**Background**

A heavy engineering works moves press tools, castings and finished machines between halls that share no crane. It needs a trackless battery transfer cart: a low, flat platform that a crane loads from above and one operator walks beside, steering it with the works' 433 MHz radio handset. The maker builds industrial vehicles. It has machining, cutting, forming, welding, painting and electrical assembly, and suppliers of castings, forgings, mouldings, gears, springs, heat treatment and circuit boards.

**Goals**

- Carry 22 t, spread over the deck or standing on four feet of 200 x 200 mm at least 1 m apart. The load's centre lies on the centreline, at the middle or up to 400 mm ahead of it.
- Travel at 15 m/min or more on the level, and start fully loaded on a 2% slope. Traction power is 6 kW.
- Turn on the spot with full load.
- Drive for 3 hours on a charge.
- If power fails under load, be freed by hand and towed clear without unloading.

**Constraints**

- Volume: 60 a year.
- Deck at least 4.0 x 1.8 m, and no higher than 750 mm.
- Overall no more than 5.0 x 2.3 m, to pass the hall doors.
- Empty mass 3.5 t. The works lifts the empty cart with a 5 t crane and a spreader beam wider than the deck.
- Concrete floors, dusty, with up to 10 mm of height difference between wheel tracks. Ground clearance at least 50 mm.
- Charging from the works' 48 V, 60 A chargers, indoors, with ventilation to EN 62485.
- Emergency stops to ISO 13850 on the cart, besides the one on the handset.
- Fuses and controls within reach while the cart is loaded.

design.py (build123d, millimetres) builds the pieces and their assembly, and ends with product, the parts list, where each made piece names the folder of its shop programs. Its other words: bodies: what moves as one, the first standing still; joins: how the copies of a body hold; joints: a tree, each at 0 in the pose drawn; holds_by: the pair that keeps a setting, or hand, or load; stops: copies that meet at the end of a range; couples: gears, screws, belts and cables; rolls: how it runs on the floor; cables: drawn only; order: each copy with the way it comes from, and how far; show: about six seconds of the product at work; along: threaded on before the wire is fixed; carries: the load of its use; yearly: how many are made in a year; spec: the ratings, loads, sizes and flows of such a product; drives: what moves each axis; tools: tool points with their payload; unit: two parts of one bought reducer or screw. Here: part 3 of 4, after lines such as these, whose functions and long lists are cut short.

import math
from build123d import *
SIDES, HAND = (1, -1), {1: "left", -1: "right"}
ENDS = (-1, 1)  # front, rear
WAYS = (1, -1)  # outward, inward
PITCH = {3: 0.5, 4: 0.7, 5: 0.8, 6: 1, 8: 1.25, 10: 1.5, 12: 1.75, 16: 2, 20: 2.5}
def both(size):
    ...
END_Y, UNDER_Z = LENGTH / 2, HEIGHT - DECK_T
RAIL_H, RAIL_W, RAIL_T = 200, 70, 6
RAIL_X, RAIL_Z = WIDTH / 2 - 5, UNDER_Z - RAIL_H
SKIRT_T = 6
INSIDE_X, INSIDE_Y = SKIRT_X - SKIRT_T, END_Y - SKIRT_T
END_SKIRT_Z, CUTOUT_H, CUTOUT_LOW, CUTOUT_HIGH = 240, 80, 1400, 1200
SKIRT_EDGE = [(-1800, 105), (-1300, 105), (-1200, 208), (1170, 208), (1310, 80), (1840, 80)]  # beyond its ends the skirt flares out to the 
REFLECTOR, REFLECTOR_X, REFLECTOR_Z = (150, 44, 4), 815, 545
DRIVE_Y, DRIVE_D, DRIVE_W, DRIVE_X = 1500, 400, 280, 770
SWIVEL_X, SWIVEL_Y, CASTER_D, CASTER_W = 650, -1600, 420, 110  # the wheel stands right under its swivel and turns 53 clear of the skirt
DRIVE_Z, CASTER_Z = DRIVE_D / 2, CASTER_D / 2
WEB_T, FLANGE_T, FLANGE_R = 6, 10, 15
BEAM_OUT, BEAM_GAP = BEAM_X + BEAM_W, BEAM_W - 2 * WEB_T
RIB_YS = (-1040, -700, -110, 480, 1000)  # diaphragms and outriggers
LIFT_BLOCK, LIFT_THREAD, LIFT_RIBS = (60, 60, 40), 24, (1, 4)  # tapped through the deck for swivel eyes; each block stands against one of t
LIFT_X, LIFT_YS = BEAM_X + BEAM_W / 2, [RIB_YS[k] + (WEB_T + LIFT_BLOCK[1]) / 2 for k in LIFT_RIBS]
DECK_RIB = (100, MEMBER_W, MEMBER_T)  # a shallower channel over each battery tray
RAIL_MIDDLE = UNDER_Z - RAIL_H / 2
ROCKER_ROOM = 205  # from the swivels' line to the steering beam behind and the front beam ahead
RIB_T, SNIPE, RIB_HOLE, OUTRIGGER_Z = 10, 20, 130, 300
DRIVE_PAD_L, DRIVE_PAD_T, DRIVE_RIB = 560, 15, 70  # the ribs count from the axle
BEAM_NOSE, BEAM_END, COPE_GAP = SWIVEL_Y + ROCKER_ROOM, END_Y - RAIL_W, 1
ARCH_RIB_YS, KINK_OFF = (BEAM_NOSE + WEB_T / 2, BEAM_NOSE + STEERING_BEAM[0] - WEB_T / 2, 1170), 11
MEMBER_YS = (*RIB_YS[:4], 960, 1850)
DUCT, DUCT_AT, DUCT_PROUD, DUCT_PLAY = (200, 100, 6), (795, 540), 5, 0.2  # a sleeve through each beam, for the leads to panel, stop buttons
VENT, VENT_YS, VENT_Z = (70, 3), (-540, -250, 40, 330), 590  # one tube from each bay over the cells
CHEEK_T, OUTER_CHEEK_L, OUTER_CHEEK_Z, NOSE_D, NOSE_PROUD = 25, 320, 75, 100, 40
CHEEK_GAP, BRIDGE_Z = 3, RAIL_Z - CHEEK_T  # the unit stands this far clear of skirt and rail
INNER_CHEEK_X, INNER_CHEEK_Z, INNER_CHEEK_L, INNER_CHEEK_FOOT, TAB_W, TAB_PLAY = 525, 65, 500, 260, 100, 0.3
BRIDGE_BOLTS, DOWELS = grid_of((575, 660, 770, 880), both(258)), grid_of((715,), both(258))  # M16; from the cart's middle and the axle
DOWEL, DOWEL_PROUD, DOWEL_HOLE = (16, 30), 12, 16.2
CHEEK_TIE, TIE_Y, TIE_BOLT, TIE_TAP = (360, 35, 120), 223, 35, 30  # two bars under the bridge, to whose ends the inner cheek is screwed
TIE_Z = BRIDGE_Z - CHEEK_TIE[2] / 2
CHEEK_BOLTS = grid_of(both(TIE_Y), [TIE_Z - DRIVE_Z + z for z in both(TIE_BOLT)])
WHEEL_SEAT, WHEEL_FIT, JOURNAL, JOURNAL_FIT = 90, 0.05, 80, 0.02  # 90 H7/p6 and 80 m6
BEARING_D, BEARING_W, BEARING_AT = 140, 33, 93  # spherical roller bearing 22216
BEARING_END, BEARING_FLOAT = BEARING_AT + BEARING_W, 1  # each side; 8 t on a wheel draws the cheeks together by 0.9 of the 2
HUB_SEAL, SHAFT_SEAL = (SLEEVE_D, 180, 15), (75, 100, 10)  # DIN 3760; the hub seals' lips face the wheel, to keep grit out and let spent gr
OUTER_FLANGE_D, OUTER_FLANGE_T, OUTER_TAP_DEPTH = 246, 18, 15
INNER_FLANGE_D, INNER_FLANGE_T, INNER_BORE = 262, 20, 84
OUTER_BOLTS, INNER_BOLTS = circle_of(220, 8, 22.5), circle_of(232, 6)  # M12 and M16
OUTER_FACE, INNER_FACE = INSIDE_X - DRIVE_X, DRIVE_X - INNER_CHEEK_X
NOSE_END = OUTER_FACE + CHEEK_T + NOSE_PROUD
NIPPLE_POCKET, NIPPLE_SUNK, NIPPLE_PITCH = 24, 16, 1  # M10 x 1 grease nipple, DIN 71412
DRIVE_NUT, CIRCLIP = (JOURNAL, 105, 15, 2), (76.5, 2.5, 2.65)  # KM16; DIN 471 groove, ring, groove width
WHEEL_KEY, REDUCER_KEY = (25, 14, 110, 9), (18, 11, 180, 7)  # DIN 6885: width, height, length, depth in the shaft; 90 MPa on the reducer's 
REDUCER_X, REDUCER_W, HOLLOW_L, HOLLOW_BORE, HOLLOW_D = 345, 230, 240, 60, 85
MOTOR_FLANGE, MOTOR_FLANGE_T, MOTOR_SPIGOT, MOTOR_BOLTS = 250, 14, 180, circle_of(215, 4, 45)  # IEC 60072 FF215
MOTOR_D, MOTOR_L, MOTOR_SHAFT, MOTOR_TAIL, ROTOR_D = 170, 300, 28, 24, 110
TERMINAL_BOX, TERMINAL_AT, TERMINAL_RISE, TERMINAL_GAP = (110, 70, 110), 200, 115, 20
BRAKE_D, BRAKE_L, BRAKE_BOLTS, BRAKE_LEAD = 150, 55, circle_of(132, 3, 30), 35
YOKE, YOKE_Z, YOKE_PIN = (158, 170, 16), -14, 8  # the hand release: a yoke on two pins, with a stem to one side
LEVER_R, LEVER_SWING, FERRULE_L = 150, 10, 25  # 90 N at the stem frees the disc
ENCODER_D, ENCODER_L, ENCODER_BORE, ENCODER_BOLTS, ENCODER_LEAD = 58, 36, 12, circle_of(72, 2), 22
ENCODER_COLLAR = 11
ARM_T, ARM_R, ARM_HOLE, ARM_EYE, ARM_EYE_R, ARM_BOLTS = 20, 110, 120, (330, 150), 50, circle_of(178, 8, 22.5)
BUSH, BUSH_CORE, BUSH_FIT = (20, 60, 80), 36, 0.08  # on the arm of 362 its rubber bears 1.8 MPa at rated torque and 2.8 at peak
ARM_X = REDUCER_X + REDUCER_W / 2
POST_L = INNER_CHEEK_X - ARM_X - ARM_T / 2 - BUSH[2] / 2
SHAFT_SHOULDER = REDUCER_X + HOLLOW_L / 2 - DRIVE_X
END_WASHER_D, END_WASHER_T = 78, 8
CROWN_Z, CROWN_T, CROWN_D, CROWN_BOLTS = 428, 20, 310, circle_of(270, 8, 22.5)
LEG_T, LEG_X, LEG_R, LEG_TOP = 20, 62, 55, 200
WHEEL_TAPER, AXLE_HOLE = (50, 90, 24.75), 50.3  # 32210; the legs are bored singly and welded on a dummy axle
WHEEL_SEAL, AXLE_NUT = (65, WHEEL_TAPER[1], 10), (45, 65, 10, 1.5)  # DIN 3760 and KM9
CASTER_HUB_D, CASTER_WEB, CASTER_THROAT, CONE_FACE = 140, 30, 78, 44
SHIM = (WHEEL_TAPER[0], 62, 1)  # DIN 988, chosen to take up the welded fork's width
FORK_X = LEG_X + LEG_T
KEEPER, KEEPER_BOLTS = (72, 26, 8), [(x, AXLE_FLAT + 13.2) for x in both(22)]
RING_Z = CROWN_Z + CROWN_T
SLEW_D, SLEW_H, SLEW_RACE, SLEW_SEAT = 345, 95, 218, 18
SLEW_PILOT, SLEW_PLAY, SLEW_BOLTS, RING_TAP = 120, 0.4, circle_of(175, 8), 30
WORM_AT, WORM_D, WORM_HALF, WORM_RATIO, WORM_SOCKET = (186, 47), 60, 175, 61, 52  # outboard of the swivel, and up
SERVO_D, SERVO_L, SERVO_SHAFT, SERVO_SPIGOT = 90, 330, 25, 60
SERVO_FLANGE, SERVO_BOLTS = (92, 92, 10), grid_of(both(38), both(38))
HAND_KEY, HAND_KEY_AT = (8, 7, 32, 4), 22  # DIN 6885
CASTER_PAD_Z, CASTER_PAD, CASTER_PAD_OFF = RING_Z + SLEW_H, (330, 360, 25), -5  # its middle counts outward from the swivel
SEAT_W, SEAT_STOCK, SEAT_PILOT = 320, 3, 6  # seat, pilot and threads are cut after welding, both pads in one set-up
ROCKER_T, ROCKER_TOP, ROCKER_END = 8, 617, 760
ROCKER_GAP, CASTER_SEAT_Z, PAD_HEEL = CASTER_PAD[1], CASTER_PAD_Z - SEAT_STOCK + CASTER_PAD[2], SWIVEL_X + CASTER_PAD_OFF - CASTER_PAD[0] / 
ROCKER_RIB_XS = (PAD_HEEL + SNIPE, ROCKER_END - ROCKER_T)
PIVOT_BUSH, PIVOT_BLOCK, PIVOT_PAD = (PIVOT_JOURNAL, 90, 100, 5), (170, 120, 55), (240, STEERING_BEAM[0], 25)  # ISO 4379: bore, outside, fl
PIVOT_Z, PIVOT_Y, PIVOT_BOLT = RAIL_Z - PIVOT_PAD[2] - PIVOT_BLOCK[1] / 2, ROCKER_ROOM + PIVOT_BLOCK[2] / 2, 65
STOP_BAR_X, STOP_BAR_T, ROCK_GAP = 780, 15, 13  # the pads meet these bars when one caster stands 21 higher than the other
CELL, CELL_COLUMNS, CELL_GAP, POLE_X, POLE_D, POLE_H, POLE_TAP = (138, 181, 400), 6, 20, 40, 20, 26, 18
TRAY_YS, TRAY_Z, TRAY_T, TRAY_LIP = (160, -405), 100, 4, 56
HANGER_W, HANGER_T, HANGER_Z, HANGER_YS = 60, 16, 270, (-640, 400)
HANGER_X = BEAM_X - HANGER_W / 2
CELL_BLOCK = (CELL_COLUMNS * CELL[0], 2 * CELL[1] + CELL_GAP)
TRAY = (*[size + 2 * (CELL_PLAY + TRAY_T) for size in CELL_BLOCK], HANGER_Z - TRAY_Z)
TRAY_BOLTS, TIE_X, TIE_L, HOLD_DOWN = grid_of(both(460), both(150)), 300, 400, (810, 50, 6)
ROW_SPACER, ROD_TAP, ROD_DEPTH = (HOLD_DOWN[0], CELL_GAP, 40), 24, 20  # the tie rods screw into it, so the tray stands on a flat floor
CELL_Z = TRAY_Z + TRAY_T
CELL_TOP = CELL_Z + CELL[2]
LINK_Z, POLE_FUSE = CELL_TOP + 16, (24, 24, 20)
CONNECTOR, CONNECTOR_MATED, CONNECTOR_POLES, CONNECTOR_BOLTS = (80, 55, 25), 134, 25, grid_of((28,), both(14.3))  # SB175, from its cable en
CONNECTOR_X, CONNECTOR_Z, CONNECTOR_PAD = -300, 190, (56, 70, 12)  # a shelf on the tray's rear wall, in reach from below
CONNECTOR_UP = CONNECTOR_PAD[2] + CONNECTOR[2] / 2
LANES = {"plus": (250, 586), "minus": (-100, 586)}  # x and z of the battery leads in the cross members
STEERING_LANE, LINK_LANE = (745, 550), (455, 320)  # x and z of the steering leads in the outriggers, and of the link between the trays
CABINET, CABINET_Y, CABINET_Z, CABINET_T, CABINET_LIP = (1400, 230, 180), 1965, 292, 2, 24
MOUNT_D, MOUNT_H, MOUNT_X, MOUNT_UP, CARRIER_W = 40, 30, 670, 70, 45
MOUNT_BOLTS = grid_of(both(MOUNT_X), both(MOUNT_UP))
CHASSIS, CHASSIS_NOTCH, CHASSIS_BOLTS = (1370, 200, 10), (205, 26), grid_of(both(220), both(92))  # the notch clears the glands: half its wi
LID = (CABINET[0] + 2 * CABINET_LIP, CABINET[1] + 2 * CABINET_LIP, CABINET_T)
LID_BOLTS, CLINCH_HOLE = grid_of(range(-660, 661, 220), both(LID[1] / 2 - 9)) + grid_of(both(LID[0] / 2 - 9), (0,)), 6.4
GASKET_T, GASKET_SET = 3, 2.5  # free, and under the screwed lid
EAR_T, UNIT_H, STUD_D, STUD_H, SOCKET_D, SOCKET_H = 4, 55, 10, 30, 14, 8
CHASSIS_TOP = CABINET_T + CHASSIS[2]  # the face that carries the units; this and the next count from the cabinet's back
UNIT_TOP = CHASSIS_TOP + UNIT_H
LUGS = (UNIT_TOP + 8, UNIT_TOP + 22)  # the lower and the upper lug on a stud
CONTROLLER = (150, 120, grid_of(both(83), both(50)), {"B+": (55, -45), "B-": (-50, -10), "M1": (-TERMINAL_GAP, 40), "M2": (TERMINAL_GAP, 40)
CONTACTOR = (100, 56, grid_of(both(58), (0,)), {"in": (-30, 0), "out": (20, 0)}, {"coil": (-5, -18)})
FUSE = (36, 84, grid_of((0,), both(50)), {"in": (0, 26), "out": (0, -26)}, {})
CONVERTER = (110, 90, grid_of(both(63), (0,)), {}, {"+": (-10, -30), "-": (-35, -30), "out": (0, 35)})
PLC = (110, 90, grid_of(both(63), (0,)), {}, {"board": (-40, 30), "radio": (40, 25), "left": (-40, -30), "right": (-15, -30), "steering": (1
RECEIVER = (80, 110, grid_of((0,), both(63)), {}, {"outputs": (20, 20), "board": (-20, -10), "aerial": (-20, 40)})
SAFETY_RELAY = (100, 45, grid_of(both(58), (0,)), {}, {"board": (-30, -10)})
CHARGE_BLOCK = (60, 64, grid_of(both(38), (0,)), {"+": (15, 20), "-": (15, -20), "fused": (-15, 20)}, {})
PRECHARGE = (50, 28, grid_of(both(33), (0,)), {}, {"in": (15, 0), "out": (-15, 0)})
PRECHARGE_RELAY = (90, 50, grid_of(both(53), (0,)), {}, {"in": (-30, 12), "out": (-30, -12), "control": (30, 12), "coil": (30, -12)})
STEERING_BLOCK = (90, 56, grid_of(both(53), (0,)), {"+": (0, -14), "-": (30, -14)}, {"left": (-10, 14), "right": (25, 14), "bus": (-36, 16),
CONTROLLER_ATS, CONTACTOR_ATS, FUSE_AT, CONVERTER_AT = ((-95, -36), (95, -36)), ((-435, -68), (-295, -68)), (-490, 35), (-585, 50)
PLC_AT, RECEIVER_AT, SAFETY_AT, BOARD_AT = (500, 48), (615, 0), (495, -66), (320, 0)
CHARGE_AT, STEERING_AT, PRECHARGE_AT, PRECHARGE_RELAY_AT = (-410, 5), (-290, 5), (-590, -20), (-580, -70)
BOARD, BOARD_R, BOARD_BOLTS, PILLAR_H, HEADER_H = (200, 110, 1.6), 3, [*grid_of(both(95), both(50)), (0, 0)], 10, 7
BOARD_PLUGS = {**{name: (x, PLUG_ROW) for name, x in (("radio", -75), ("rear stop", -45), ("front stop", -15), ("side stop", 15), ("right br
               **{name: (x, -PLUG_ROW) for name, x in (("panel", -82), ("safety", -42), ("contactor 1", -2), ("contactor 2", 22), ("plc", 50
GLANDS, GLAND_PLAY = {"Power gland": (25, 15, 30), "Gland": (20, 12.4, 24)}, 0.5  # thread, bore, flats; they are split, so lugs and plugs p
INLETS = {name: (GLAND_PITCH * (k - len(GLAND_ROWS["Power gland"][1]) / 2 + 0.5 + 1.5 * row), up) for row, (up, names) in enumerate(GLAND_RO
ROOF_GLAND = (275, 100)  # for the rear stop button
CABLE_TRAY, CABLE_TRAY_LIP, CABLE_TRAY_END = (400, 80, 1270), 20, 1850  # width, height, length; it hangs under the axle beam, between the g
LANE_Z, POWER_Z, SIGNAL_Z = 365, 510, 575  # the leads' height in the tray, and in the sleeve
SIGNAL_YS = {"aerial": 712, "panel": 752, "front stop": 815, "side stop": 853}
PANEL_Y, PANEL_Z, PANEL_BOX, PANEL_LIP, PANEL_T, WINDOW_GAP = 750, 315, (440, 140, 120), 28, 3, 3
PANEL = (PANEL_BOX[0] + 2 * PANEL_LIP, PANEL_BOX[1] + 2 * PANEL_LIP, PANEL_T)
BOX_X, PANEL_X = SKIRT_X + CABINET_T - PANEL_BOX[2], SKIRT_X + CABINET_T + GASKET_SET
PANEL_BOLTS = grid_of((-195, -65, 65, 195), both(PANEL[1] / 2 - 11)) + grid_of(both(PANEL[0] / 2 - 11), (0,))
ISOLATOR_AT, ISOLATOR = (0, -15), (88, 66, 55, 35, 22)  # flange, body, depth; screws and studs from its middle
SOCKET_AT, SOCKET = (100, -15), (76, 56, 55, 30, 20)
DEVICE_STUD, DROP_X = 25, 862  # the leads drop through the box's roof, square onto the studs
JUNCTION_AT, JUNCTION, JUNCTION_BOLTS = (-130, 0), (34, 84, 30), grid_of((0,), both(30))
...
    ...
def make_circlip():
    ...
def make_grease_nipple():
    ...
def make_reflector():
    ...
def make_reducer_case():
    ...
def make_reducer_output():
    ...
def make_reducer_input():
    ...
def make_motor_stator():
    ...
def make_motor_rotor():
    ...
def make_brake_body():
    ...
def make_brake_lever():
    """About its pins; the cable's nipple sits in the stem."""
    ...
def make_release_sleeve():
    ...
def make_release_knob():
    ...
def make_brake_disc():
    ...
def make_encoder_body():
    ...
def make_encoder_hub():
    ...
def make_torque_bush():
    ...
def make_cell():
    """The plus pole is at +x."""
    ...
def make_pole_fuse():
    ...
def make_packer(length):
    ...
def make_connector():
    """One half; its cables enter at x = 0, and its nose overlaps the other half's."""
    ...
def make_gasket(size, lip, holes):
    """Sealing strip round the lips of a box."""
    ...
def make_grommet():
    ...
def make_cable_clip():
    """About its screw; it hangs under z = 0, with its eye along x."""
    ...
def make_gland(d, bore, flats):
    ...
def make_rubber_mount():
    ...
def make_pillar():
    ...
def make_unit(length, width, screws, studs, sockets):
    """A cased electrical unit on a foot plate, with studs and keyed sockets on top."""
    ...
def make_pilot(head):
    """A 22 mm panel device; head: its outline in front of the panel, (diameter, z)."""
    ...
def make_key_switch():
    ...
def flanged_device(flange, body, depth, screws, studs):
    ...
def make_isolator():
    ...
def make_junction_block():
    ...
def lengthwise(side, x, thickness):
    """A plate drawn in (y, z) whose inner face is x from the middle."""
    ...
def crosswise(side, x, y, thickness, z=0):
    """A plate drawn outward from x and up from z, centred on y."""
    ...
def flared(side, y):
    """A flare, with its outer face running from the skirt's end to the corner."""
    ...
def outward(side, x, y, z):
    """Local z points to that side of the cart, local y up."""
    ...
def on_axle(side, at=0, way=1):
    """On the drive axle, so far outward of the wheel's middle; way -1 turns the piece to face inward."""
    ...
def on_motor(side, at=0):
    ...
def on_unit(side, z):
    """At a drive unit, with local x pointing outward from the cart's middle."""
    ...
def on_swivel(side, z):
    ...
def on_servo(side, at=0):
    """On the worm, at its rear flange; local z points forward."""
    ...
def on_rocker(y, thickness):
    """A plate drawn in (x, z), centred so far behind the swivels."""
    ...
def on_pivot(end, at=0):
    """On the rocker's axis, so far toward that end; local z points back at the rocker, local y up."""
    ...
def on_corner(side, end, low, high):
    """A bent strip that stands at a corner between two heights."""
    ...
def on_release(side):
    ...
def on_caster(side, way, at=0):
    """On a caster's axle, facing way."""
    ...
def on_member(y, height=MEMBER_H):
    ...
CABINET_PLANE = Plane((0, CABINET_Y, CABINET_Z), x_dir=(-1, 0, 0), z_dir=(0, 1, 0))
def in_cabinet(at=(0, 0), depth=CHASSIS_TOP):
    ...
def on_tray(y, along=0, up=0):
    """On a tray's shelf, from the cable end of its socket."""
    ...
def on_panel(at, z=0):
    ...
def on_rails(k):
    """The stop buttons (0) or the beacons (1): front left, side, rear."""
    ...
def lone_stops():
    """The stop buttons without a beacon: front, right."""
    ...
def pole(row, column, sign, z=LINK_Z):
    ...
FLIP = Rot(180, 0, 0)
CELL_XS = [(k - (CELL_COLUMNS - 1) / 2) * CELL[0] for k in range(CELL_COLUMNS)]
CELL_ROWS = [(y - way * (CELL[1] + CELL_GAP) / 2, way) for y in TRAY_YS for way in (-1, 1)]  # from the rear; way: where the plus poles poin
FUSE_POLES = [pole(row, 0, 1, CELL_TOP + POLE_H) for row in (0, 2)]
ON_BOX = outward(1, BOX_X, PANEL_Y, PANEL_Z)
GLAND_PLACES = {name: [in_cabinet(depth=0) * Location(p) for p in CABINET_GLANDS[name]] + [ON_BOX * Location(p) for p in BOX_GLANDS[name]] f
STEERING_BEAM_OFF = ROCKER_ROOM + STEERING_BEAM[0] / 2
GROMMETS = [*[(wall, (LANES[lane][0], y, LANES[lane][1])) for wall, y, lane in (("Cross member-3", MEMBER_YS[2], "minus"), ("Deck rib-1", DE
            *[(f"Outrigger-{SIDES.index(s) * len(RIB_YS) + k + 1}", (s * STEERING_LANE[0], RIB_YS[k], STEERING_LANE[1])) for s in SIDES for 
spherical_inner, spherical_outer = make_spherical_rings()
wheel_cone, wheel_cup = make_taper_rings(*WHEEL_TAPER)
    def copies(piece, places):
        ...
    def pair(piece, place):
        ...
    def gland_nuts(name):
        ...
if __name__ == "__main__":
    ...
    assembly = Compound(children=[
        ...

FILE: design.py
        *copies(make_deck_rib(), [on_member(y, DECK_RIB[0]) for y in DECK_RIB_YS]),  # Deck rib
        Pos(0, DRIVE_Y, RAIL_MIDDLE) * make_axle_beam(),  # Axle beam-1
        Pos(0, SWIVEL_Y + STEERING_BEAM_OFF, RAIL_MIDDLE) * make_steering_beam(),  # Steering beam-1
        Pos(0, SWIVEL_Y - STEERING_BEAM_OFF, RAIL_MIDDLE) * make_front_beam(),  # Front beam-1
        *copies(make_pivot_pad(), [Pos(0, SWIVEL_Y + e * STEERING_BEAM_OFF, RAIL_Z - PIVOT_PAD[2]) * Rot(0, 0, 90 - 90 * e) for e in ENDS]),  # Pivot pad
        *pair(make_stop_bar(), lambda s: outward(s, STOP_BAR_X, SWIVEL_Y, UNDER_Z - STOP_BAR[1] / 2)),  # Stop bar
        *copies(make_outrigger(), [crosswise(s, BEAM_OUT, y, WEB_T) for s in SIDES for y in RIB_YS]),  # Outrigger
        *pair(make_caster_outrigger(), lambda s: crosswise(s, BEAM_OUT, BEAM_NOSE + RIB_T / 2, RIB_T)),  # Caster outrigger
        *copies(make_drive_outrigger(), [crosswise(s, BEAM_OUT, DRIVE_Y + y, RIB_T) for s in SIDES for y in both(DRIVE_RIB)]),  # Drive outrigger
        *pair(make_drive_pad(), lambda s: on_unit(s, RAIL_Z)),  # Drive pad
        lengthwise(1, INSIDE_X, SKIRT_T) * make_left_skirt(),  # Left skirt-1
        lengthwise(-1, INSIDE_X, SKIRT_T) * make_right_skirt(),  # Right skirt-1
        outward(-1, -RAIL_X, 0, RAIL_MIDDLE) * make_left_side_rail(),  # Left side rail-1
        outward(1, -RAIL_X, 0, RAIL_MIDDLE) * make_side_rail(),  # Side rail-1
        Pos(0, -END_Y, RAIL_MIDDLE) * Rot(-90, 0, 0) * make_end_rail(),  # End rail-1
        Pos(0, END_Y, RAIL_MIDDLE) * Rot(90, 0, 0) * make_rear_end_rail(),  # Rear end rail-1
        *copies(make_corner_strip(), [on_corner(s, e, RAIL_Z, UNDER_Z) for s in SIDES for e in ENDS]),  # Corner strip
        Pos(0, -END_Y, END_SKIRT_Z) * make_end_skirt(),  # End skirt-1
        *pair(make_rear_skirt(), lambda s: on_corner(s, 1, END_SKIRT_Z, RAIL_Z)),  # Rear skirt
        *pair(make_front_flare(), lambda s: flared(s, SKIRT_EDGE[0][0])),  # Front flare
        *pair(make_rear_flare(), lambda s: flared(s, SKIRT_EDGE[-1][0])),  # Rear flare
        *copies(make_lifting_block(), [Pos(s * LIFT_X, y, UNDER_Z - LIFT_BLOCK[2]) for s in SIDES for y in LIFT_YS]),  # Lifting block
        Pos(0, 0, RAIL_Z - PIVOT_PAD[2]) * make_towing_eye(),  # Towing eye-1
        *pair(make_hanger_rail(), lambda s: Pos(s * HANGER_X, 0, HANGER_Z + HANGER_T / 2) * Rot(0, 0, 90) * Rot(90 - 90 * s, 0, 0)),  # Hanger rail
        *pair(make_carrier_bar(), lambda s: in_cabinet((-s * MOUNT_X, 0), -MOUNT_H - HANGER_T) * Rot(0, 0, 90)),  # Carrier bar
        Pos(0, CABLE_TRAY_END, RAIL_Z - CABLE_TRAY[1]) * Rot(90, 0, 0) * make_cable_tray(),  # Cable tray-1
        *copies(make_reflector(), [Pos(s * REFLECTOR_X, e * END_Y, REFLECTOR_Z) * Rot(-90 * e, 0, 0) for e in ENDS for s in SIDES]),  # Reflector

        *pair(make_drive_bridge(), lambda s: on_unit(s, BRIDGE_Z)),  # Drive bridge
        *copies(make_dowel(), [on_unit(s, RAIL_Z + DOWEL_PROUD - DOWEL[1]) * Pos(*p) for s in SIDES for p in DOWELS]),  # Bridge dowel
        *copies(make_cap_screw(16, 40), [on_unit(s, BRIDGE_Z) * Pos(*p) * FLIP for s in SIDES for p in BRIDGE_BOLTS]),  # Bridge bolt
        *pair(make_outer_cheek(), lambda s: on_axle(s, OUTER_FACE)),  # Outer cheek
        *copies(make_cheek_tie(), [on_unit(s, TIE_Z) * Pos(INNER_CHEEK_X + CHEEK_T, y) for s in SIDES for y in both(TIE_Y)]),  # Cheek tie
        *pair(make_inner_cheek(), lambda s: Pos(0, DRIVE_Y, DRIVE_Z) * lengthwise(s, INNER_CHEEK_X, CHEEK_T)),  # Inner cheek
        *copies(make_cap_screw(16, 50), [on_axle(s, -INNER_FACE, -1) * Pos(*p) for s in SIDES for p in CHEEK_BOLTS]),  # Cheek screw
        *pair(make_torque_post(), lambda s: outward(s, INNER_CHEEK_X - POST_L, DRIVE_Y + ARM_EYE[0], DRIVE_Z + ARM_EYE[1])),  # Torque post
        *pair(make_housing_shim(), lambda s: on_axle(s, -INNER_FACE, -1)),  # Housing shim
        *pair(make_drive_shaft(), on_axle),  # Drive shaft
        *pair(make_drive_core(), on_axle),  # Drive core
        *pair(make_tyre(DRIVE_D, DRIVE_W), on_axle),  # Drive tyre

        *pair(make_key(*WHEEL_KEY), lambda s: on_axle(s) * Pos(WHEEL_SEAT / 2 - WHEEL_KEY[3], 0, 0)),  # Wheel key
        *pair(make_key(*REDUCER_KEY), lambda s: on_axle(s, KEYWAYS[1][2]) * Pos(HOLLOW_BORE / 2 - REDUCER_KEY[3], 0, 0)),  # Reducer key
        *copies(make_seal_sleeve(), [on_axle(s, 0, w) for s in SIDES for w in WAYS]),  # Seal sleeve
        *copies(spherical_inner, [on_axle(s, w * BEARING_AT, w) for s in SIDES for w in WAYS]),  # Axle bearing inner ring
        *copies(spherical_outer, [on_axle(s, w * BEARING_AT, w) for s in SIDES for w in WAYS]),  # Axle bearing outer ring
        *copies(make_lip_seal(*HUB_SEAL), [on_axle(s, w * SEAL_AT, w) for s in SIDES for w in WAYS]),  # Hub seal
        *pair(make_lip_seal(*SHAFT_SEAL), lambda s: on_axle(s, -SHAFT_SEAL_AT, -1)),  # Shaft seal
        *pair(make_lock_nut(*DRIVE_NUT), lambda s: on_axle(s, -BEARING_END, -1)),  # Shaft nut
        *pair(make_circlip(), lambda s: on_axle(s, BEARING_END)),  # Circlip
        *pair(make_outer_housing(), on_axle),  # Outer housing
        *pair(make_inner_housing(), lambda s: on_axle(s, 0, -1)),  # Inner housing
        *copies(make_grease_nipple(), [p for s in SIDES for p in (on_axle(s, NOSE_END - NIPPLE_SUNK), Pos(s * (DRIVE_X - INNER_SEAT - INNER_FLANGE_T / 2), DRIVE_Y, DRIVE_Z + INNER_FLANGE_D / 2))]),  # Grease nipple
        *copies(make_cap_screw(12, 30), [on_axle(s, OUTER_FACE - OUTER_FLANGE_T, -1) * Pos(*p) for s in SIDES for p in OUTER_BOLTS]),  # Outer housing screw
        *copies(make_cap_screw(16, 45), [on_axle(s, -INNER_END, -1) * Pos(*p) for s in SIDES for p in INNER_BOLTS]),  # Inner housing screw
        *pair(make_reducer_case(), lambda s: outward(1, s * REDUCER_X, DRIVE_Y, DRIVE_Z)),  # Reducer case
        *pair(make_reducer_output(), lambda s: outward(s, REDUCER_X, DRIVE_Y, DRIVE_Z)),  # Reducer output
        *pair(make_reducer_input(), on_motor),  # Reducer input
        *pair(make_end_washer(), lambda s: on_axle(s, SHAFT_SHOULDER - HOLLOW_L, -1)),  # End washer
        *pair(make_cap_screw(16, 70), lambda s: on_axle(s, SHAFT_SHOULDER - HOLLOW_L - END_WASHER_T, -1)),  # Shaft end screw
        *pair(make_torque_arm(), lambda s: Pos(0, DRIVE_Y, DRIVE_Z) * lengthwise(s, ARM_X, ARM_T)),  # Torque arm
        *copies(make_cap_screw(12, 35), [outward(s, ARM_X + ARM_T, DRIVE_Y, DRIVE_Z) * Pos(*p) for s in SIDES for p in ARM_BOLTS]),  # Torque arm screw
        *pair(make_torque_bush(), lambda s: outward(s, ARM_X + ARM_T / 2, DRIVE_Y + ARM_EYE[0], DRIVE_Z + ARM_EYE[1])),  # Torque bush
        *pair(make_cap_screw(20, 110), lambda s: outward(-s, BUSH[2] + POST_L - INNER_CHEEK_X, DRIVE_Y + ARM_EYE[0], DRIVE_Z + ARM_EYE[1])),  # Torque bolt
        *pair(make_motor_stator(), on_motor),  # Motor stator
        *pair(make_motor_rotor(), on_motor),  # Motor rotor
        *copies(make_cap_screw(12, 30), [on_motor(s, -MOTOR_FLANGE_T) * Pos(*p) * FLIP for s in SIDES for p in MOTOR_BOLTS]),  # Motor screw
        *pair(make_brake_body(), lambda s: on_motor(s, -MOTOR_L)),  # Brake body
        *pair(make_brake_lever(), lambda s: on_motor(s, YOKE_Z - MOTOR_L)),  # Brake lever
        *pair(make_brake_disc(), lambda s: on_motor(s, -MOTOR_L)),  # Brake disc
        *copies(make_cap_screw(8, 70), [on_motor(s, -MOTOR_L - BRAKE_L) * Pos(*p) * FLIP for s in SIDES for p in BRAKE_BOLTS]),  # Brake screw
        *pair(make_encoder_body(), lambda s: on_motor(s, -MOTOR_L - BRAKE_L)),  # Encoder body
        *pair(make_encoder_hub(), lambda s: on_motor(s, -MOTOR_L - BRAKE_L)),  # Encoder hub
        *copies(make_cap_screw(4, 10), [on_motor(s, -MOTOR_L - BRAKE_L - 3) * Pos(*p) * FLIP for s in SIDES for p in ENCODER_BOLTS]),  # Encoder screw
        *pair(turned([(0, -6), (4, -6, 0.5), (4, 0), (0, 0)]), lambda s: on_motor(s, 5 - MOTOR_L - BRAKE_L - ENCODER_L - ENCODER_COLLAR) * Pos(12, 0) * Rot(0, 90, 0)),  # Encoder set screw

        *copies(make_rocker_web(), [on_rocker(e * (ROCKER_GAP + ROCKER_T) / 2, ROCKER_T) for e in ENDS]),  # Rocker web
        Pos(0, SWIVEL_Y, ROCKER_TOP - WEB_T) * make_rocker_top(),  # Rocker top-1
        on_rocker(0, ROCKER_GAP) * make_rocker_keel(),  # Rocker keel-1
        *copies(make_rocker_rib(), [Pos(0, SWIVEL_Y) * lengthwise(s, x, ROCKER_T) for s in SIDES for x in ROCKER_RIB_XS]),  # Rocker rib
        *pair(make_caster_pad(), lambda s: on_swivel(s, CASTER_PAD_Z - SEAT_STOCK) * Rot(0, 0, 90 - 90 * s)),  # Caster pad
        on_pivot(1) * make_pivot_shaft(),  # Pivot shaft-1
        *copies(make_pivot_block(), [on_pivot(e, ROCKER_ROOM + PIVOT_BLOCK[2]) for e in ENDS]),  # Pivot block
        *copies(make_pivot_bush(), [on_pivot(e, ROCKER_ROOM + PIVOT_BLOCK[2]) for e in ENDS]),  # Pivot bush
        *copies(make_cap_screw(16, 140), [Pos(x, SWIVEL_Y + e * PIVOT_Y, PIVOT_Z - PIVOT_BLOCK[1] / 2) * FLIP for e in ENDS for x in both(PIVOT_BOLT)]),  # Pivot bolt
        *pair(make_slewing_case(), lambda s: on_swivel(s, RING_Z) * Rot(0, 0, -90 * s)),  # Slewing case
        *pair(make_slewing_ring(), lambda s: on_swivel(s, RING_Z)),  # Slewing ring
        *pair(make_slewing_worm(), lambda s: on_servo(s, WORM_HALF)),  # Slewing worm
        *copies(make_cap_screw(16, 100), [on_swivel(s, RING_Z + SLEW_SEAT) * Pos(*p) * FLIP for s in SIDES for p in SLEW_BOLTS]),  # Caster bolt
        *pair(make_steering_motor(), on_servo),  # Steering motor
        *pair(make_steering_shaft(), on_servo),  # Steering shaft
        *copies(make_cap_screw(6, 20), [on_servo(s, -SERVO_FLANGE[2]) * Pos(*p) * FLIP for s in SIDES for p in SERVO_BOLTS]),  # Steering motor screw
        *pair(make_hand_shaft(), lambda s: on_servo(s, 2 * WORM_HALF - WORM_SOCKET)),  # Hand shaft
        *pair(make_key(*HAND_KEY), lambda s: on_servo(s, 2 * WORM_HALF - WORM_SOCKET + HAND_KEY_AT) * Pos(SERVO_SHAFT / 2 - HAND_KEY[3], 0, 0)),  # Hand shaft key
        *pair(make_fork_crown(), lambda s: on_swivel(s, CROWN_Z)),  # Fork crown
        *copies(make_cap_screw(16, 45), [on_swivel(s, CROWN_Z) * Pos(*p) * FLIP for s in SIDES for p in CROWN_BOLTS]),  # Crown screw
        *copies(make_fork_leg(), [on_swivel(s, CASTER_Z) * lengthwise(w, LEG_X, LEG_T) for s in SIDES for w in WAYS]),  # Fork leg
        *pair(make_caster_axle(), lambda s: on_caster(s, s)),  # Caster axle
        *copies(make_axle_spacer(), [on_caster(s, w) for s in SIDES for w in WAYS]),  # Axle spacer
        *copies(make_ring(*SHIM), [on_caster(s, w, LEG_X - SHIM[2]) for s in SIDES for w in WAYS]),  # Axle shim
        *pair(make_lock_nut(*AXLE_NUT), lambda s: on_caster(s, s, FORK_X)),  # Axle nut
        *pair(make_keeper(), lambda s: on_caster(s, -s, FORK_X) * Pos(0, KEEPER_BOLTS[0][1])),  # Keeper
        *copies(make_cap_screw(8, 20), [on_caster(s, -s, FORK_X + KEEPER[2]) * Pos(*p) for s in SIDES for p in KEEPER_BOLTS]),  # Keeper screw
        *pair(make_caster_core(), lambda s: on_caster(s, s)),  # Caster core
        *pair(make_tyre(CASTER_D, CASTER_W), lambda s: on_caster(s, s)),  # Caster tyre
        *copies(wheel_cone, [on_caster(s, w, CONE_FACE - WHEEL_TAPER[2]) for s in SIDES for w in WAYS]),  # Wheel bearing cone
        *copies(wheel_cup, [on_caster(s, w, CONE_FACE - WHEEL_TAPER[2]) for s in SIDES for w in WAYS]),  # Wheel bearing cup
        *copies(make_lip_seal(*WHEEL_SEAL), [on_caster(s, w, CASTER_W / 2 - WHEEL_SEAL[2]) for s in SIDES for w in WAYS]),  # Wheel seal

        *copies(make_battery_tray(), [Pos(0, y, TRAY_Z) for y in TRAY_YS]),  # Battery tray
        *copies(make_row_spacer(), [Pos(0, y, CELL_Z) for y in TRAY_YS]),  # Row spacer
        *copies(make_packer(CELL_BLOCK[0]), [Pos(0, y + e * (TRAY[1] / 2 - TRAY_T), TRAY_Z + TRAY[2] / 2) * Rot(90 * e, 0, 0) for y in TRAY_YS for e in ENDS]),  # Side packer
        *copies(make_packer(CELL_BLOCK[1]), [outward(-s, TRAY_T - TRAY[0] / 2, y, TRAY_Z + TRAY[2] / 2) for y in TRAY_YS for s in SIDES]),  # End packer
        *copies(make_cell(), [Pos(x, y, CELL_Z) * Rot(0, 0, 90 - 90 * way) for y, way in CELL_ROWS for x in CELL_XS]),  # Cell
        *copies(make_hold_down_bar(), [Pos(0, y, CELL_TOP) for y in TRAY_YS]),  # Hold-down bar
        *copies(turned([(0, -TIE_L), (10, -TIE_L, 0.6), (10, 0), (0, 0)]), [Pos(x, y, CELL_Z + ROW_SPACER[2] - ROD_DEPTH + TIE_L) for y in TRAY_YS for x in both(TIE_X)]),  # Tie rod
        *copies(make_hex_nut(10, 16, 8.4), [Pos(x, y, CELL_TOP + HOLD_DOWN[2]) for y in TRAY_YS for x in both(TIE_X)]),  # Tie nut
        *copies(make_cap_screw(12, 20), [Pos(0, y, HANGER_Z - TRAY_T) * Pos(*p) * FLIP for y in TRAY_YS for p in TRAY_BOLTS]),  # Tray screw
        *copies(make_pole_fuse(), [Pos(*p) for p in FUSE_POLES]),  # Pole fuse
        *copies(make_cap_screw(8, 35), [Pos(*p) * Pos(0, 0, POLE_FUSE[2]) for p in FUSE_POLES]),  # Pole screw
        *copies(make_connector_pad(), [on_tray(y, CONNECTOR_BOLTS[0][0]) for y in TRAY_YS]),  # Connector pad
        *copies(make_connector(), [on_tray(y, 0, CONNECTOR_UP) for y in TRAY_YS]),  # Battery socket
        *copies(make_connector(), [on_tray(y, CONNECTOR_MATED, CONNECTOR_UP) * Rot(0, 180, 0) for y in TRAY_YS]),  # Battery plug
        *copies(make_cap_screw(6, 35), [on_tray(y, 0, CONNECTOR_PAD[2] + CONNECTOR[2]) * Pos(*p) for y in TRAY_YS for p in CONNECTOR_BOLTS]),  # Connector screw
        *copies(make_grommet(), [Pos(*at) * Rot(90, 0, 0) for _, at in GROMMETS]),  # Grommet

        *copies(make_rubber_mount(), [in_cabinet(p, 0) * FLIP for p in MOUNT_BOLTS]),  # Rubber mount
        *copies(make_cap_screw(8, 20), map(in_cabinet, MOUNT_BOLTS)),  # Mount screw
        in_cabinet(depth=0) * make_cabinet(),  # Cabinet-1
        in_cabinet(depth=CABINET[2]) * make_gasket(LID, CABINET_LIP, LID_BOLTS),  # Lid gasket-1
        in_cabinet(depth=CABINET[2] + GASKET_SET) * make_cabinet_lid(),  # Cabinet lid-1
        *copies(make_cap_screw(5, 10), [in_cabinet(p, CABINET[2] + GASKET_SET + CABINET_T) for p in LID_BOLTS]),  # Lid screw
        *copies(make_clinch_nut(), [in_cabinet(p, CABINET[2] - CABINET_T) * FLIP for p in LID_BOLTS]),  # Lid nut
        in_cabinet(depth=CABINET_T) * make_mounting_plate(),  # Mounting plate-1
        *copies(make_cap_screw(5, 10), [in_cabinet(p, 0) * FLIP for p in CHASSIS_BOLTS]),  # Mounting plate screw
        *copies(make_unit(*CONTROLLER), map(in_cabinet, CONTROLLER_ATS)),  # Motor controller
        *copies(make_unit(*CONTACTOR), map(in_cabinet, CONTACTOR_ATS)),  # Contactor
        in_cabinet(FUSE_AT) * make_unit(*FUSE),  # Main fuse-1
        in_cabinet(CONVERTER_AT) * make_unit(*CONVERTER),  # Converter-1
        in_cabinet(PLC_AT) * make_unit(*PLC),  # PLC-1
        in_cabinet(RECEIVER_AT) * make_unit(*RECEIVER),  # Radio receiver-1
        in_cabinet(SAFETY_AT) * make_unit(*SAFETY_RELAY),  # Safety relay-1
        in_cabinet(CHARGE_AT) * make_unit(*CHARGE_BLOCK),  # Charge terminal-1
        in_cabinet(PRECHARGE_AT) * make_unit(*PRECHARGE),  # Precharge resistor-1
        in_cabinet(PRECHARGE_RELAY_AT) * make_unit(*PRECHARGE_RELAY),  # Precharge relay-1
        in_cabinet(STEERING_AT) * make_unit(*STEERING_BLOCK),  # Steering terminal-1
        *copies(make_cap_screw(5, 12), [in_cabinet(p, CHASSIS_TOP + EAR_T) for p in UNIT_TAPS]),  # Unit screw
        *copies(make_pillar(), map(in_cabinet, PILLAR_TAPS)),  # Pillar
        in_cabinet(BOARD_AT, CHASSIS_TOP + PILLAR_H) * make_relay_board(),  # Relay board-1
        *copies(make_cap_screw(3, 6), [in_cabinet(p, CHASSIS_TOP + PILLAR_H + BOARD[2]) for p in PILLAR_TAPS]),  # Board screw
        *copies(make_gland(*GLANDS["Power gland"]), GLAND_PLACES["Power gland"]),  # Power gland
        *gland_nuts("Power gland"),  # Power gland nut
        *copies(make_gland(*GLANDS["Gland"]), GLAND_PLACES["Gland"]),  # Gland
        *gland_nuts("Gland"),  # Gland nut

        ON_BOX * make_panel_box(),  # Panel box-1
        ON_BOX * Pos(0, 0, PANEL_BOX[2]) * make_gasket(PANEL, PANEL_LIP, PANEL_BOLTS),  # Panel gasket-1
        on_panel((0, 0), -PANEL_T) * make_panel(),  # Panel-1
        *copies(make_cap_screw(6, 16, button=True), map(on_panel, PANEL_BOLTS)),  # Panel screw
        on_panel(ISOLATOR_AT) * make_isolator(),  # Isolator-1
        on_panel(SOCKET_AT) * flanged_device(*SOCKET),  # Charge socket-1
        on_panel(JUNCTION_AT, -PANEL_T) * make_junction_block(),  # Junction block-1
        *copies(make_cap_screw(5, 12), [on_panel(p, 5) for p in DEVICE_BOLTS]),  # Device screw
        *copies(make_clinch_nut(), [on_panel(p, -PANEL_T) * FLIP for p in DEVICE_BOLTS]),  # Panel nut
        *copies(make_cap_screw(5, 16), map(on_panel, shifted(JUNCTION_BOLTS, JUNCTION_AT))),  # Junction screw
        on_panel(PILOTS["Battery meter"]) * make_pilot([(36, 0), (36, 10, 1), (30, 10), (30, 9)]),  # Battery meter-1
        on_panel(PILOTS["Key switch"]) * make_key_switch(),  # Key switch-1
        on_panel(PILOTS["Reset button"]) * make_pilot([(29, 0), (29, 10, 1), (22, 10), (22, 13)]),  # Reset button-1
        on_panel(PILOTS["Aerial"]) * make_pilot([(44, 0), (44, 8), (30, 16), (16, 45)]),  # Aerial-1
        *copies(make_pilot([(29, 0), (29, 10), (18, 10), (18, 20), (40, 20), (40, 27), (28, 33)]), on_rails(0) + lone_stops()),  # Stop button
        *copies(make_pilot([(44, 0), (44, 14), (36, 24), (20, 28)]), on_rails(1)),  # Sounder beacon
        *copies(make_hex_nut(PILOT_D, 27, 6), [on_panel(p, -PANEL_T) * FLIP for p in PILOTS.values()] + [p * Pos(0, 0, -RAIL_T) * FLIP for p in on_rails(0) + on_rails(1) + lone_stops()]),  # Device nut
        *pair(make_release_sleeve(), on_release),  # Release sleeve
        *pair(make_release_knob(), on_release),  # Release knob
        *pair(make_hex_nut(PILOT_D, 27, 6), lambda s: on_release(s) * Pos(0, 0, -SKIRT_T) * FLIP),  # Release nut
        *copies(make_cable_clip(), [Pos(*p, CLIP_SEAT_Z) for p in CLIP_BOLTS]),  # Cable clip
        *copies(make_cap_screw(5, 12), [Pos(*p, CLIP_SEAT_Z - CLIP_TAB) * FLIP for p in CLIP_BOLTS]),  # Clip screw
        *copies(make_insert_nut(), [Pos(*p, CLIP_SEAT_Z + CABINET_T) for p in CLIP_BOLTS]),  # Clip nut
    ])


# ---- Wiring
def lead(d, colour, *corners, ends=("frame", "frame"), radius=None):
    """A cable along straight runs between the corners, bent at the radius or else at 3.5 diameters; ends: the bodies that hold its two ends."""
    points = [Vector(*c) for c in corners]
    ways = [(b - a).normalized() for a, b in zip(points, points[1:])]
    through = [(ends[0], points[0], ways[0])]
    for corner, before, after in zip(points[1:], ways, ways[1:]):
        reach = (radius or 3.5 * d) * math.tan(math.radians(before.get_angle(after)) / 2)
        through += [("frame", corner - before * reach, before), ("frame", corner + after * reach, after)]
    through.append((ends[1], points[-1], ways[-1]))
    return {"d": d, "finish": colour + " rubber", "through": [[body, [round(v, 2) for v in p], [round(v, 4) for v in w]] for body, p, w in through]}


def cabinet_point(at, depth, by=(0, 0)):
    return tuple(CABINET_PLANE.from_local_coords((at[0] + by[0], at[1] + by[1], depth)))


def stud(unit, at, name, depth=UNIT_TOP + STUD_H):
    return cabinet_point(at, depth, unit[3][name])


def socket(unit, at, name):
    return cabinet_point(at, UNIT_TOP + SOCKET_H, unit[4][name])


def plug(name):
    return cabinet_point(BOARD_AT, CHASSIS_TOP + PILLAR_H + BOARD[2] + HEADER_H, BOARD_PLUGS[name])


def over(point, z):
    return (point[0], point[1], z)


def before(point, depth):
    """Out from a point in the cabinet, toward the lid."""
    return (point[0], CABINET_Y + depth, point[2])


def beside(point, toward, diameter=STUD_D):
    """Where a lug leaves a stud or pole."""
    return tuple(Vector(*point) + (Vector(*toward) - Vector(*point)).normalized() * diameter / 2)


POWER_D, MOTOR_LEAD_D, CHARGE_D, HYBRID_D, STOP_D, SIGNAL_D = 12, 10, 9, 14, 7, 6  # single cores of 35, 25 and 16 mm2; 2 x 6 mm2 with bus; 6 x 0.5 mm2; screened or multicore
LEFT, RIGHT = CONTROLLER_ATS
FIRST, SECOND = CONTACTOR_ATS
LOWER, UPPER = LUGS
TIERS = range(105, 176, 10)  # depths at which the leads cross the cabinet
PANEL_BACK = PANEL_X + PANEL_T
JUNCTION_X, PILOT_X, STUDS_X = PANEL_X - JUNCTION[2], PANEL_BACK - PILOT_L, PANEL_BACK - ISOLATOR[2] - DEVICE_STUD
DUCT_END, MOTOR_LEAD_Z = BEAM_OUT + 40, 450  # the leads turn here, outside the beam, and over the tray's lips and the motors


def link(colour, a, b, diameter=STUD_D, d=POWER_D):
    return lead(d, colour, beside(a, b, diameter), beside(b, a, diameter))


def jumper(d, colour, a, b, tier):
    """Out from one terminal, across and back onto the other."""
    return lead(d, colour, a, before(a, TIERS[tier]), before(b, TIERS[tier]), b)


def leaving(name, start, tier, y, z):
    """From a terminal to its gland, forward along the cable tray to y, and up to z; with no tier it starts as a lug."""
    gland = cabinet_point(INLETS[name], -40)
    turn = before(gland, start[1] - CABINET_Y if tier is None else TIERS[tier])
    inside = [beside(start, turn)] if tier is None else [start, before(start, TIERS[tier])]
    return [*inside, turn, gland, (gland[0], CABLE_TRAY_END + 15, LANE_Z), (gland[0], y, LANE_Z), (gland[0], y, z)]


def connector_pole(y, along, sign):
    """Plus lies next to the tray's wall."""
    return tuple((on_tray(y, along, CONNECTOR_UP) * Pos(0, -sign * CONNECTOR_POLES / 2)).position)


def tray_cables(k):
    """A tray's twelve cells in series, with both ends brought down to its socket, plus by way of its fuse."""
    chain = [(row, column) for row in (2 * k, 2 * k + 1) for column in range(CELL_COLUMNS)[::-CELL_ROWS[row][1]]]
    fused, last = over(FUSE_POLES[k], FUSE_POLES[k][2] + POLE_FUSE[2] / 2), pole(*chain[-1], -1)
    plus, minus = (connector_pole(TRAY_YS[k], 0, sign) for sign in (1, -1))
    turn, aside = (fused[0], plus[1], fused[2]), (last[0] - POLE_X, TRAY_YS[k], LINK_Z)
    return [*[link("black", pole(*a, -1), pole(*b, 1), POLE_D) for a, b in zip(chain, chain[1:])],
            lead(POWER_D, "red", beside(fused, turn, POLE_FUSE[1]), turn, over(turn, plus[2]), plus),
            lead(POWER_D, "black", beside(last, aside, POLE_D), aside, (aside[0], minus[1], LINK_Z), (aside[0], *minus[1:]), minus)]


def to_device(k):
    """Out of the sleeve, and down onto a stud of the isolator or the charge socket."""
    end = (DROP_X, PANEL_Y + POWER_DROPS[k], PANEL_Z + ISOLATOR_AT[1] + STUD_D / 2)
    return [over(end, POWER_Z), end]


def power_cables():
    """Both plugs in series, plus to the isolator and on to the main fuse, minus to the controllers; the charge socket to its terminal."""
    (rear_plus, rear_minus), (front_plus, front_minus) = [[connector_pole(y, CONNECTOR_MATED, sign) for sign in (1, -1)] for y in TRAY_YS]
    (plus_x, z), (minus_x, _), drop_y, ys = LANES["plus"], LANES["minus"], MEMBER_YS[3] + 90, [PANEL_Y + y for y in POWER_DROPS]
    return [lead(POWER_D, "black", rear_minus, (TIE_X, *rear_minus[1:]), *[(LINK_LANE[0], p[1], LINK_LANE[1]) for p in (rear_minus, front_plus)], (TIE_X, *front_plus[1:]), front_plus),
            lead(POWER_D, "red", rear_plus, (plus_x, *rear_plus[1:]), (plus_x, rear_plus[1], z), (plus_x, drop_y, z), (plus_x, ys[0], POWER_Z), *to_device(0)),
            lead(POWER_D, "red", *leaving("plus", stud(FUSE, FUSE_AT, "in", LOWER), None, ys[1], POWER_Z), *to_device(1)),
            lead(POWER_D, "black", *leaving("minus", stud(CONTROLLER, RIGHT, "B-", LOWER), None, drop_y, z)[:-1], (minus_x, drop_y, z), (minus_x, front_minus[1], z), (minus_x, *front_minus[1:]), front_minus),
            lead(CHARGE_D, "red", *leaving("charge +", stud(CHARGE_BLOCK, CHARGE_AT, "+", UPPER), None, ys[2], POWER_Z), *to_device(2)),
            lead(CHARGE_D, "black", *leaving("charge -", stud(CHARGE_BLOCK, CHARGE_AT, "-", UPPER), None, ys[3], POWER_Z), *to_device(3))]

def cabinet_cables():
    def thick(colour, depth, a, b, d=POWER_D):
        return link(colour, stud(*a, depth), stud(*b, depth), d=d)
    resistor, relay = (PRECHARGE, PRECHARGE_AT), (PRECHARGE_RELAY, PRECHARGE_RELAY_AT)
    return [thick("red", LOWER, (FUSE, FUSE_AT, "out"), (CONTACTOR, FIRST, "in")), thick("red", LOWER, (CONTACTOR, FIRST, "out"), (CONTACTOR, SECOND, "in")), thick("red", LOWER, (CONTACTOR, SECOND, "out"), (CONTROLLER, LEFT, "B+")),
            *[thick(colour, UPPER, (CONTROLLER, LEFT, name), (CONTROLLER, RIGHT, name)) for name, colour in (("B+", "red"), ("B-", "black"))],
            thick("red", UPPER, (CONTACTOR, SECOND, "out"), (STEERING_BLOCK, STEERING_AT, "+"), CHARGE_D), thick("black", LOWER, (CONTROLLER, LEFT, "B-"), (STEERING_BLOCK, STEERING_AT, "-"), CHARGE_D),
            thick("red", UPPER, (CHARGE_BLOCK, CHARGE_AT, "fused"), (FUSE, FUSE_AT, "in"), CHARGE_D),
            jumper(CHARGE_D, "black", stud(CHARGE_BLOCK, CHARGE_AT, "-"), stud(CONTROLLER, LEFT, "B-"), 4),
            jumper(4, "red", stud(CONTACTOR, FIRST, "out"), socket(*resistor, "in"), 1), jumper(4, "red", socket(*resistor, "out"), socket(*relay, "in"), 2), jumper(4, "red", socket(*relay, "out"), stud(CONTACTOR, SECOND, "out"), 7),
            jumper(4, "red", stud(FUSE, FUSE_AT, "out"), socket(CONVERTER, CONVERTER_AT, "+"), 2), jumper(4, "black", socket(STEERING_BLOCK, STEERING_AT, "return"), socket(CONVERTER, CONVERTER_AT, "-"), 6),
            *[jumper(SIGNAL_D, "grey", *run) for run in (
                (socket(CONVERTER, CONVERTER_AT, "out"), plug("supply"), 7), (socket(PLC, PLC_AT, "board"), plug("plc"), 2),
                (socket(RECEIVER, RECEIVER_AT, "board"), plug("radio"), 0), (socket(RECEIVER, RECEIVER_AT, "outputs"), socket(PLC, PLC_AT, "radio"), 5),
                (socket(PLC, PLC_AT, "left"), socket(CONTROLLER, LEFT, "command"), 1), (socket(PLC, PLC_AT, "right"), socket(CONTROLLER, RIGHT, "command"), 4),
                (socket(PLC, PLC_AT, "steering"), socket(STEERING_BLOCK, STEERING_AT, "bus"), 5), (plug("contactor 1"), socket(CONTACTOR, FIRST, "coil"), 5),
                (plug("contactor 2"), socket(*relay, "control"), 7), (socket(*relay, "coil"), socket(CONTACTOR, SECOND, "coil"), 6))],
            jumper(9, "yellow", socket(SAFETY_RELAY, SAFETY_AT, "board"), plug("safety"), 1)]


def motor_cables(side, at, brake_tier, encoder_tier):
    def on_top(along, radius):
        return tuple((on_motor(side, -along) * Pos(0, radius + SOCKET_H)).position)

    def down_to(end, d, colour, name, start, tier):
        return lead(d, colour, *leaving(f"{HAND[side]} {name}", start, tier, end[1], MOTOR_LEAD_Z), over(end, MOTOR_LEAD_Z), end)
    return [*[down_to(on_top(TERMINAL_AT + side * CONTROLLER[3][name][0], TERMINAL_RISE + TERMINAL_BOX[1] / 2), MOTOR_LEAD_D, colour, name, stud(CONTROLLER, at, name, LOWER), None) for name, colour in (("M1", "red"), ("M2", "black"))],
            down_to(on_top(MOTOR_L + BRAKE_LEAD, BRAKE_D / 2), SIGNAL_D, "grey", "brake", plug(f"{HAND[side]} brake"), brake_tier),
            down_to(on_top(MOTOR_L + BRAKE_L + ENCODER_LEAD, ENCODER_D / 2), SIGNAL_D, "grey", "encoder", socket(CONTROLLER, at, "encoder"), encoder_tier)]


def steering_cable(side, tier):
    """Through the sleeve and forward through the outriggers; it hangs free from the last grommet, and follows the rocker."""
    end, (x, z), y = tuple(on_servo(side, -SERVO_L - SOCKET_H).position), STEERING_LANE, DUCT_AT[0]
    return lead(HYBRID_D, "orange", *leaving(f"{HAND[side]} steering", socket(STEERING_BLOCK, STEERING_AT, HAND[side]), tier, y, z), (side * x, y, z), (side * x, RIB_YS[1] - 40, z), (end[0], RIB_YS[0] + 100, end[2]), end, ends=("frame", "rocker"))


def release_cable(side):
    """The Bowden cable, from the brake's lever to the rod of its knob; the right one crosses the cart in clips under the cable tray."""
    start, end = tuple((on_motor(side, YOKE_Z - MOTOR_L - 4) * Pos(-LEVER_R, 0)).position), tuple((on_release(side) * Pos(0, 0, -RELEASE_L)).position)
    clipped = [(x, CLIP_Y, CLIP_SEAT_Z - CLIP[1] / 2) for x in (start[0], CLIP_XS[-1] + BOWDEN_R / 2)]
    across = [(start[0], *end[1:])] if side > 0 else [*clipped, (HANGER_X, *end[1:])]
    return lead(SIGNAL_D, "black", start, (start[0], DUCT_AT[0], start[2]), *across, end, ends=(f"{HAND[side]} lever", f"{HAND[side]} knob"), radius=BOWDEN_R)


def to_sleeve(name, start, tier):
    return [*leaving(name, start, tier, SIGNAL_YS[name], SIGNAL_Z), (DUCT_END, SIGNAL_YS[name], SIGNAL_Z)]


def panel_cables():
    """Aerial and control leads pass the left beam and drop into the panel box; twin leads go on from the junction block."""
    def at(place, x=PILOT_X, y=0, z=0):
        return (x, PANEL_Y + place[0] + y, PANEL_Z + place[1] + z)
    cables = []
    for name, start, tier, end in (("aerial", socket(RECEIVER, RECEIVER_AT, "aerial"), 3, at(PILOTS["Aerial"])), ("panel", plug("panel"), 0, at(JUNCTION_AT, JUNCTION_X, -8))):
        y = PANEL_Y + SIGNAL_DROPS[name]
        cables.append(lead(SIGNAL_D, "grey", *to_sleeve(name, start, tier), (DROP_X, y, SIGNAL_Z), (DROP_X, y, end[2]), end))
    for end, z, x in ((at(PILOTS["Key switch"]), -36, PILOT_X - 17), (at(PILOTS["Reset button"]), 36, PILOT_X - 17), (at(SOCKET_AT, STUDS_X + DEVICE_STUD, z=-20), -22, STUDS_X - 16)):
        start = at(JUNCTION_AT, JUNCTION_X, 10, z)
        cables.append(lead(4, "blue", start, (x, *start[1:]), (x, *end[1:]), end))
    for colour, y, x, z in (("red", POWER_DROPS[1], STUDS_X - 24, 5), ("black", POWER_DROPS[3], STUDS_X - 12, -5)):
        start, end = at(PILOTS["Battery meter"], z=z), at((y, ISOLATOR_AT[1]), STUDS_X)
        cables.append(lead(3, colour, start, (x, *start[1:]), (x, *end[1:]), end))
    x, z, end = BOX_X + BOX_END_GLAND[1], PANEL_Z + BOX_END_GLAND[0], at(JUNCTION_AT, JUNCTION_X, -8, -30)
    switches = [(x, y, RELEASE_Z) for y in RELEASE_YS]
    return [*cables, link("blue", *switches, PILOT_D - 2, 4),
            lead(SIGNAL_D, "blue", over(switches[0], RELEASE_Z + PILOT_D / 2 - 1), over(switches[0], z), (x, PANEL_Y + PILOTS["Aerial"][0], z), (x, *end[1:]), end)]


def station_cables():
    """A six-core lead to each stop button, and a twin lead on to its beacon. The front one runs inside the left rail.
    The buttons in the front and the right rail hang in series behind the nearest one on the left."""
    (front, _), (side, _), roof = *SIDE_STATIONS, ROOF_GLAND[1]
    x, low, rear, r = RAIL_X - PILOT_L + 8, SIGNAL_Z - 20, (REAR_STATION[0], END_Y - PILOT_L, STOP_Z), PILOT_D / 2 - 1
    stops = [lead(STOP_D, "yellow", *to_sleeve("front stop", plug("front stop"), 1)[:-1], (x, SIGNAL_YS["front stop"], SIGNAL_Z), (x, 0, low), (x, front, low), (x, front, STOP_Z - r)),
             lead(STOP_D, "yellow", *to_sleeve("side stop", plug("side stop"), 1), (DROP_X, side, STOP_Z), (RAIL_X - PILOT_L, side, STOP_Z)),
             lead(STOP_D, "yellow", plug("rear stop"), before(plug("rear stop"), roof), before(rear, roof), rear)]
    pairs = [[(x, y, STOP_Z) for y in station] for station in SIDE_STATIONS] + [[(place, rear[1] + 8, STOP_Z) for place in REAR_STATION]]
    onward = [lead(STOP_D, "yellow", (RAIL_X - PILOT_L, front, STOP_Z), (FRONT_STOP_X, front, STOP_Z), (FRONT_STOP_X, PILOT_L - END_Y, STOP_Z)),
              lead(STOP_D, "yellow", (x, side, STOP_Z - r), (x, side, low), *[(s * DUCT_END, RIGHT_STOP_Y, low) for s in SIDES], (-DROP_X, RIGHT_STOP_Y, STOP_Z), (PILOT_L - RAIL_X, RIGHT_STOP_Y, STOP_Z))]
    return stops + onward + [link("blue", a, b, 2 * r, 4) for a, b in pairs]


# ---- Pieces, joins and order
def made(material, finish, *names):
    return {name: {"folder": name.lower().replace(" ", "_").replace("-", "_"), "material": material, "finish": finish} for name in names}


def bought(what, material, finish, grams, *threads, **more):
    return {"bought": what, "material": material, "finish": finish, "grams": grams, **({"threads": list(threads)} if threads else {}), **more}


def thread(male, d, start, end, pitch=None):
    return {"male": male, "d": d, "pitch": pitch or PITCH[d], "from": list(start), "to": list(end)}


def axial(male, d, z0, z1, pitch=None, at=(0, 0)):
    return thread(male, d, (*at, z0), (*at, z1), pitch)


def lock_nut(name, size, grams):
    return bought(f"self-locking shaft nut {name}, M{size[0]}x{size[3]}", "steel", "blackened steel", grams, axial(False, size[0], 0, size[2], size[3]))


def pilot(what, finish):
    return bought(what, "plastic", finish, 60, axial(True, PILOT_D, 0, -16, 1.5))


def named(name, first, last=None):
    return [f"{name}-{k}" for k in range(first, (last or first) + 1)]


def of(side, name, count=1):
    """The copies of a piece on one side."""
    before = count * SIDES.index(side)
    return named(name, before + 1, before + count)


def one(side, name, index=0, count=1):
    return of(side, name, count)[index]


def put(copies, way=None, travel=0):
    return {"put": copies if isinstance(copies, list) else [copies], **({"from": list(way), "travel": travel} if way else {})}


def group(name, *steps):
    return {"group": name, "steps": list(steps)}


UP, DOWN, FORE, AFT = (0, 0, 1), (0, 0, -1), (0, -1, 0), (0, 1, 0)
SKIRT, SIDE_RAIL, END_RAILS = {1: "Left skirt-1", -1: "Right skirt-1"}, {1: "Left side rail-1", -1: "Side rail-1"}, ["End rail-1", "Rear end rail-1"]
WEBS = {1: ["Left inner web-1", "Left outer web-1"], -1: ["Inner web-1", "Outer web-1"]}
MEMBERS, BEAMS = named("Cross member", 1, len(MEMBER_YS)) + named("Deck rib", 1, 2), ["Steering beam-1", "Axle beam-1"]
S235, S355, C45, CRMO, DC01 = "mild steel S235", "structural steel S355", "steel C45", "alloy steel 42CrMo4", "steel DC01"
YELLOW, GREY, DARK, LIGHT, TREAD = "#f2c80f paint", "#77797a paint", "#2a2b2d paint", "#d5d6d2 paint", "#b99b62 plastic"
REDUCER = "helical-bevel gearbox reducer, size 87, 100:1, 2700 N m, hollow shaft 60"
SLEWING = "enclosed slewing drive with worm gearbox, 9 inch, 61:1, 6500 N m, 338 kN axial, 34 kN m tilt"
SERVO = "servo motor 48 V 1 kW 3000 rpm with 25:1 planetary gear, CAN driver and absolute encoder, IP65"
MOTOR = "DC traction motor 48 V 3 kW 1500 rpm, flange FF215"
BRAKE, ENCODER = "spring-applied disc brake 24 V 30 W, 20 N m, with hand release for a Bowden cable", "hollow-shaft encoder 1024 lines, 24 V"
RELEASE = "latching pull knob for a Bowden cable, M22, 26 stroke, 300 N, with 1 NC switch 6 A"


def frame_welds(s):
    """MAG fillet welds, and butt welds where plates lie flush."""
    deck_there = "Deck plate-1" if s > 0 else "Deck strip-1"
    (inner, outer), skirt, pad, rail = WEBS[s], SKIRT[s], one(s, "Drive pad"), SIDE_RAIL[s]
    outriggers = of(s, "Outrigger", len(RIB_YS)) + of(s, "Caster outrigger") + of(s, "Drive outrigger", 2)
    arch, flanges = of(s, "Arch diaphragm", len(ARCH_RIB_YS)), of(s, "Belly flange") + of(s, "Rear flange")
    diaphragms = of(s, "Diaphragm", len(RIB_YS)) + of(s, "Axle diaphragm", 2) + arch
    seams = [([deck_there], [inner, outer, skirt, rail, *outriggers, *diaphragms, *of(s, "Lifting block", 2), one(s, "Stop bar"), "Front beam-1"]),
             ([inner], MEMBERS + BEAMS + of(s, "Hanger rail")),
             ([inner, outer], [*diaphragms, *flanges, one(s, "Cable sleeve"), pad, END_RAILS[1], *named("Vent tube", 1, len(VENT_YS)) * (s > 0)]),
             ([outer, skirt], outriggers), (flanges[:1], arch), (flanges[1:], of(s, "Carrier bar")), (of(s, "Caster outrigger"), of(s, "Stop bar")),
             ([pad], [skirt, *flanges, *of(s, "Drive outrigger", 2), *of(s, "Axle diaphragm", 2)]),
             ([skirt], [rail, *END_RAILS, "Front beam-1"]),
             *[([one(s, "Diaphragm", k, len(RIB_YS))], [block]) for k, block in zip(LIFT_RIBS, of(s, "Lifting block", 2))],
             (["Front beam-1"], of(s, "Wheel guard") + of(s, "Guard stay") + of(s, "Stop bar")), (of(s, "Wheel guard"), of(s, "Guard stay")),
             *[([end_rail], [one(s, "Corner strip", k, 2)]) for k, end_rail in enumerate(END_RAILS)], (END_RAILS[1:], of(s, "Rear skirt")),
             ([rail], [*of(s, "Corner strip", 2), one(s, "Front flare"), one(s, "Rear flare")])]
    return [[b, a, "weld"] for firsts, seconds in seams for a in firsts for b in seconds]


def rocker_welds():
    ribs, pads = named("Rocker rib", 1, 4), named("Caster pad", 1, 2)
    seams = [*[(web, ["Rocker top-1", "Rocker keel-1", "Pivot shaft-1", *ribs, *pads]) for web in named("Rocker web", 1, 2)], ("Rocker top-1", ribs),
             *[(one(s, "Caster pad"), ["Rocker keel-1", *of(s, "Rocker rib", 2)]) for s in SIDES]]
    return [[b, a, "weld"] for a, others in seams for b in others]
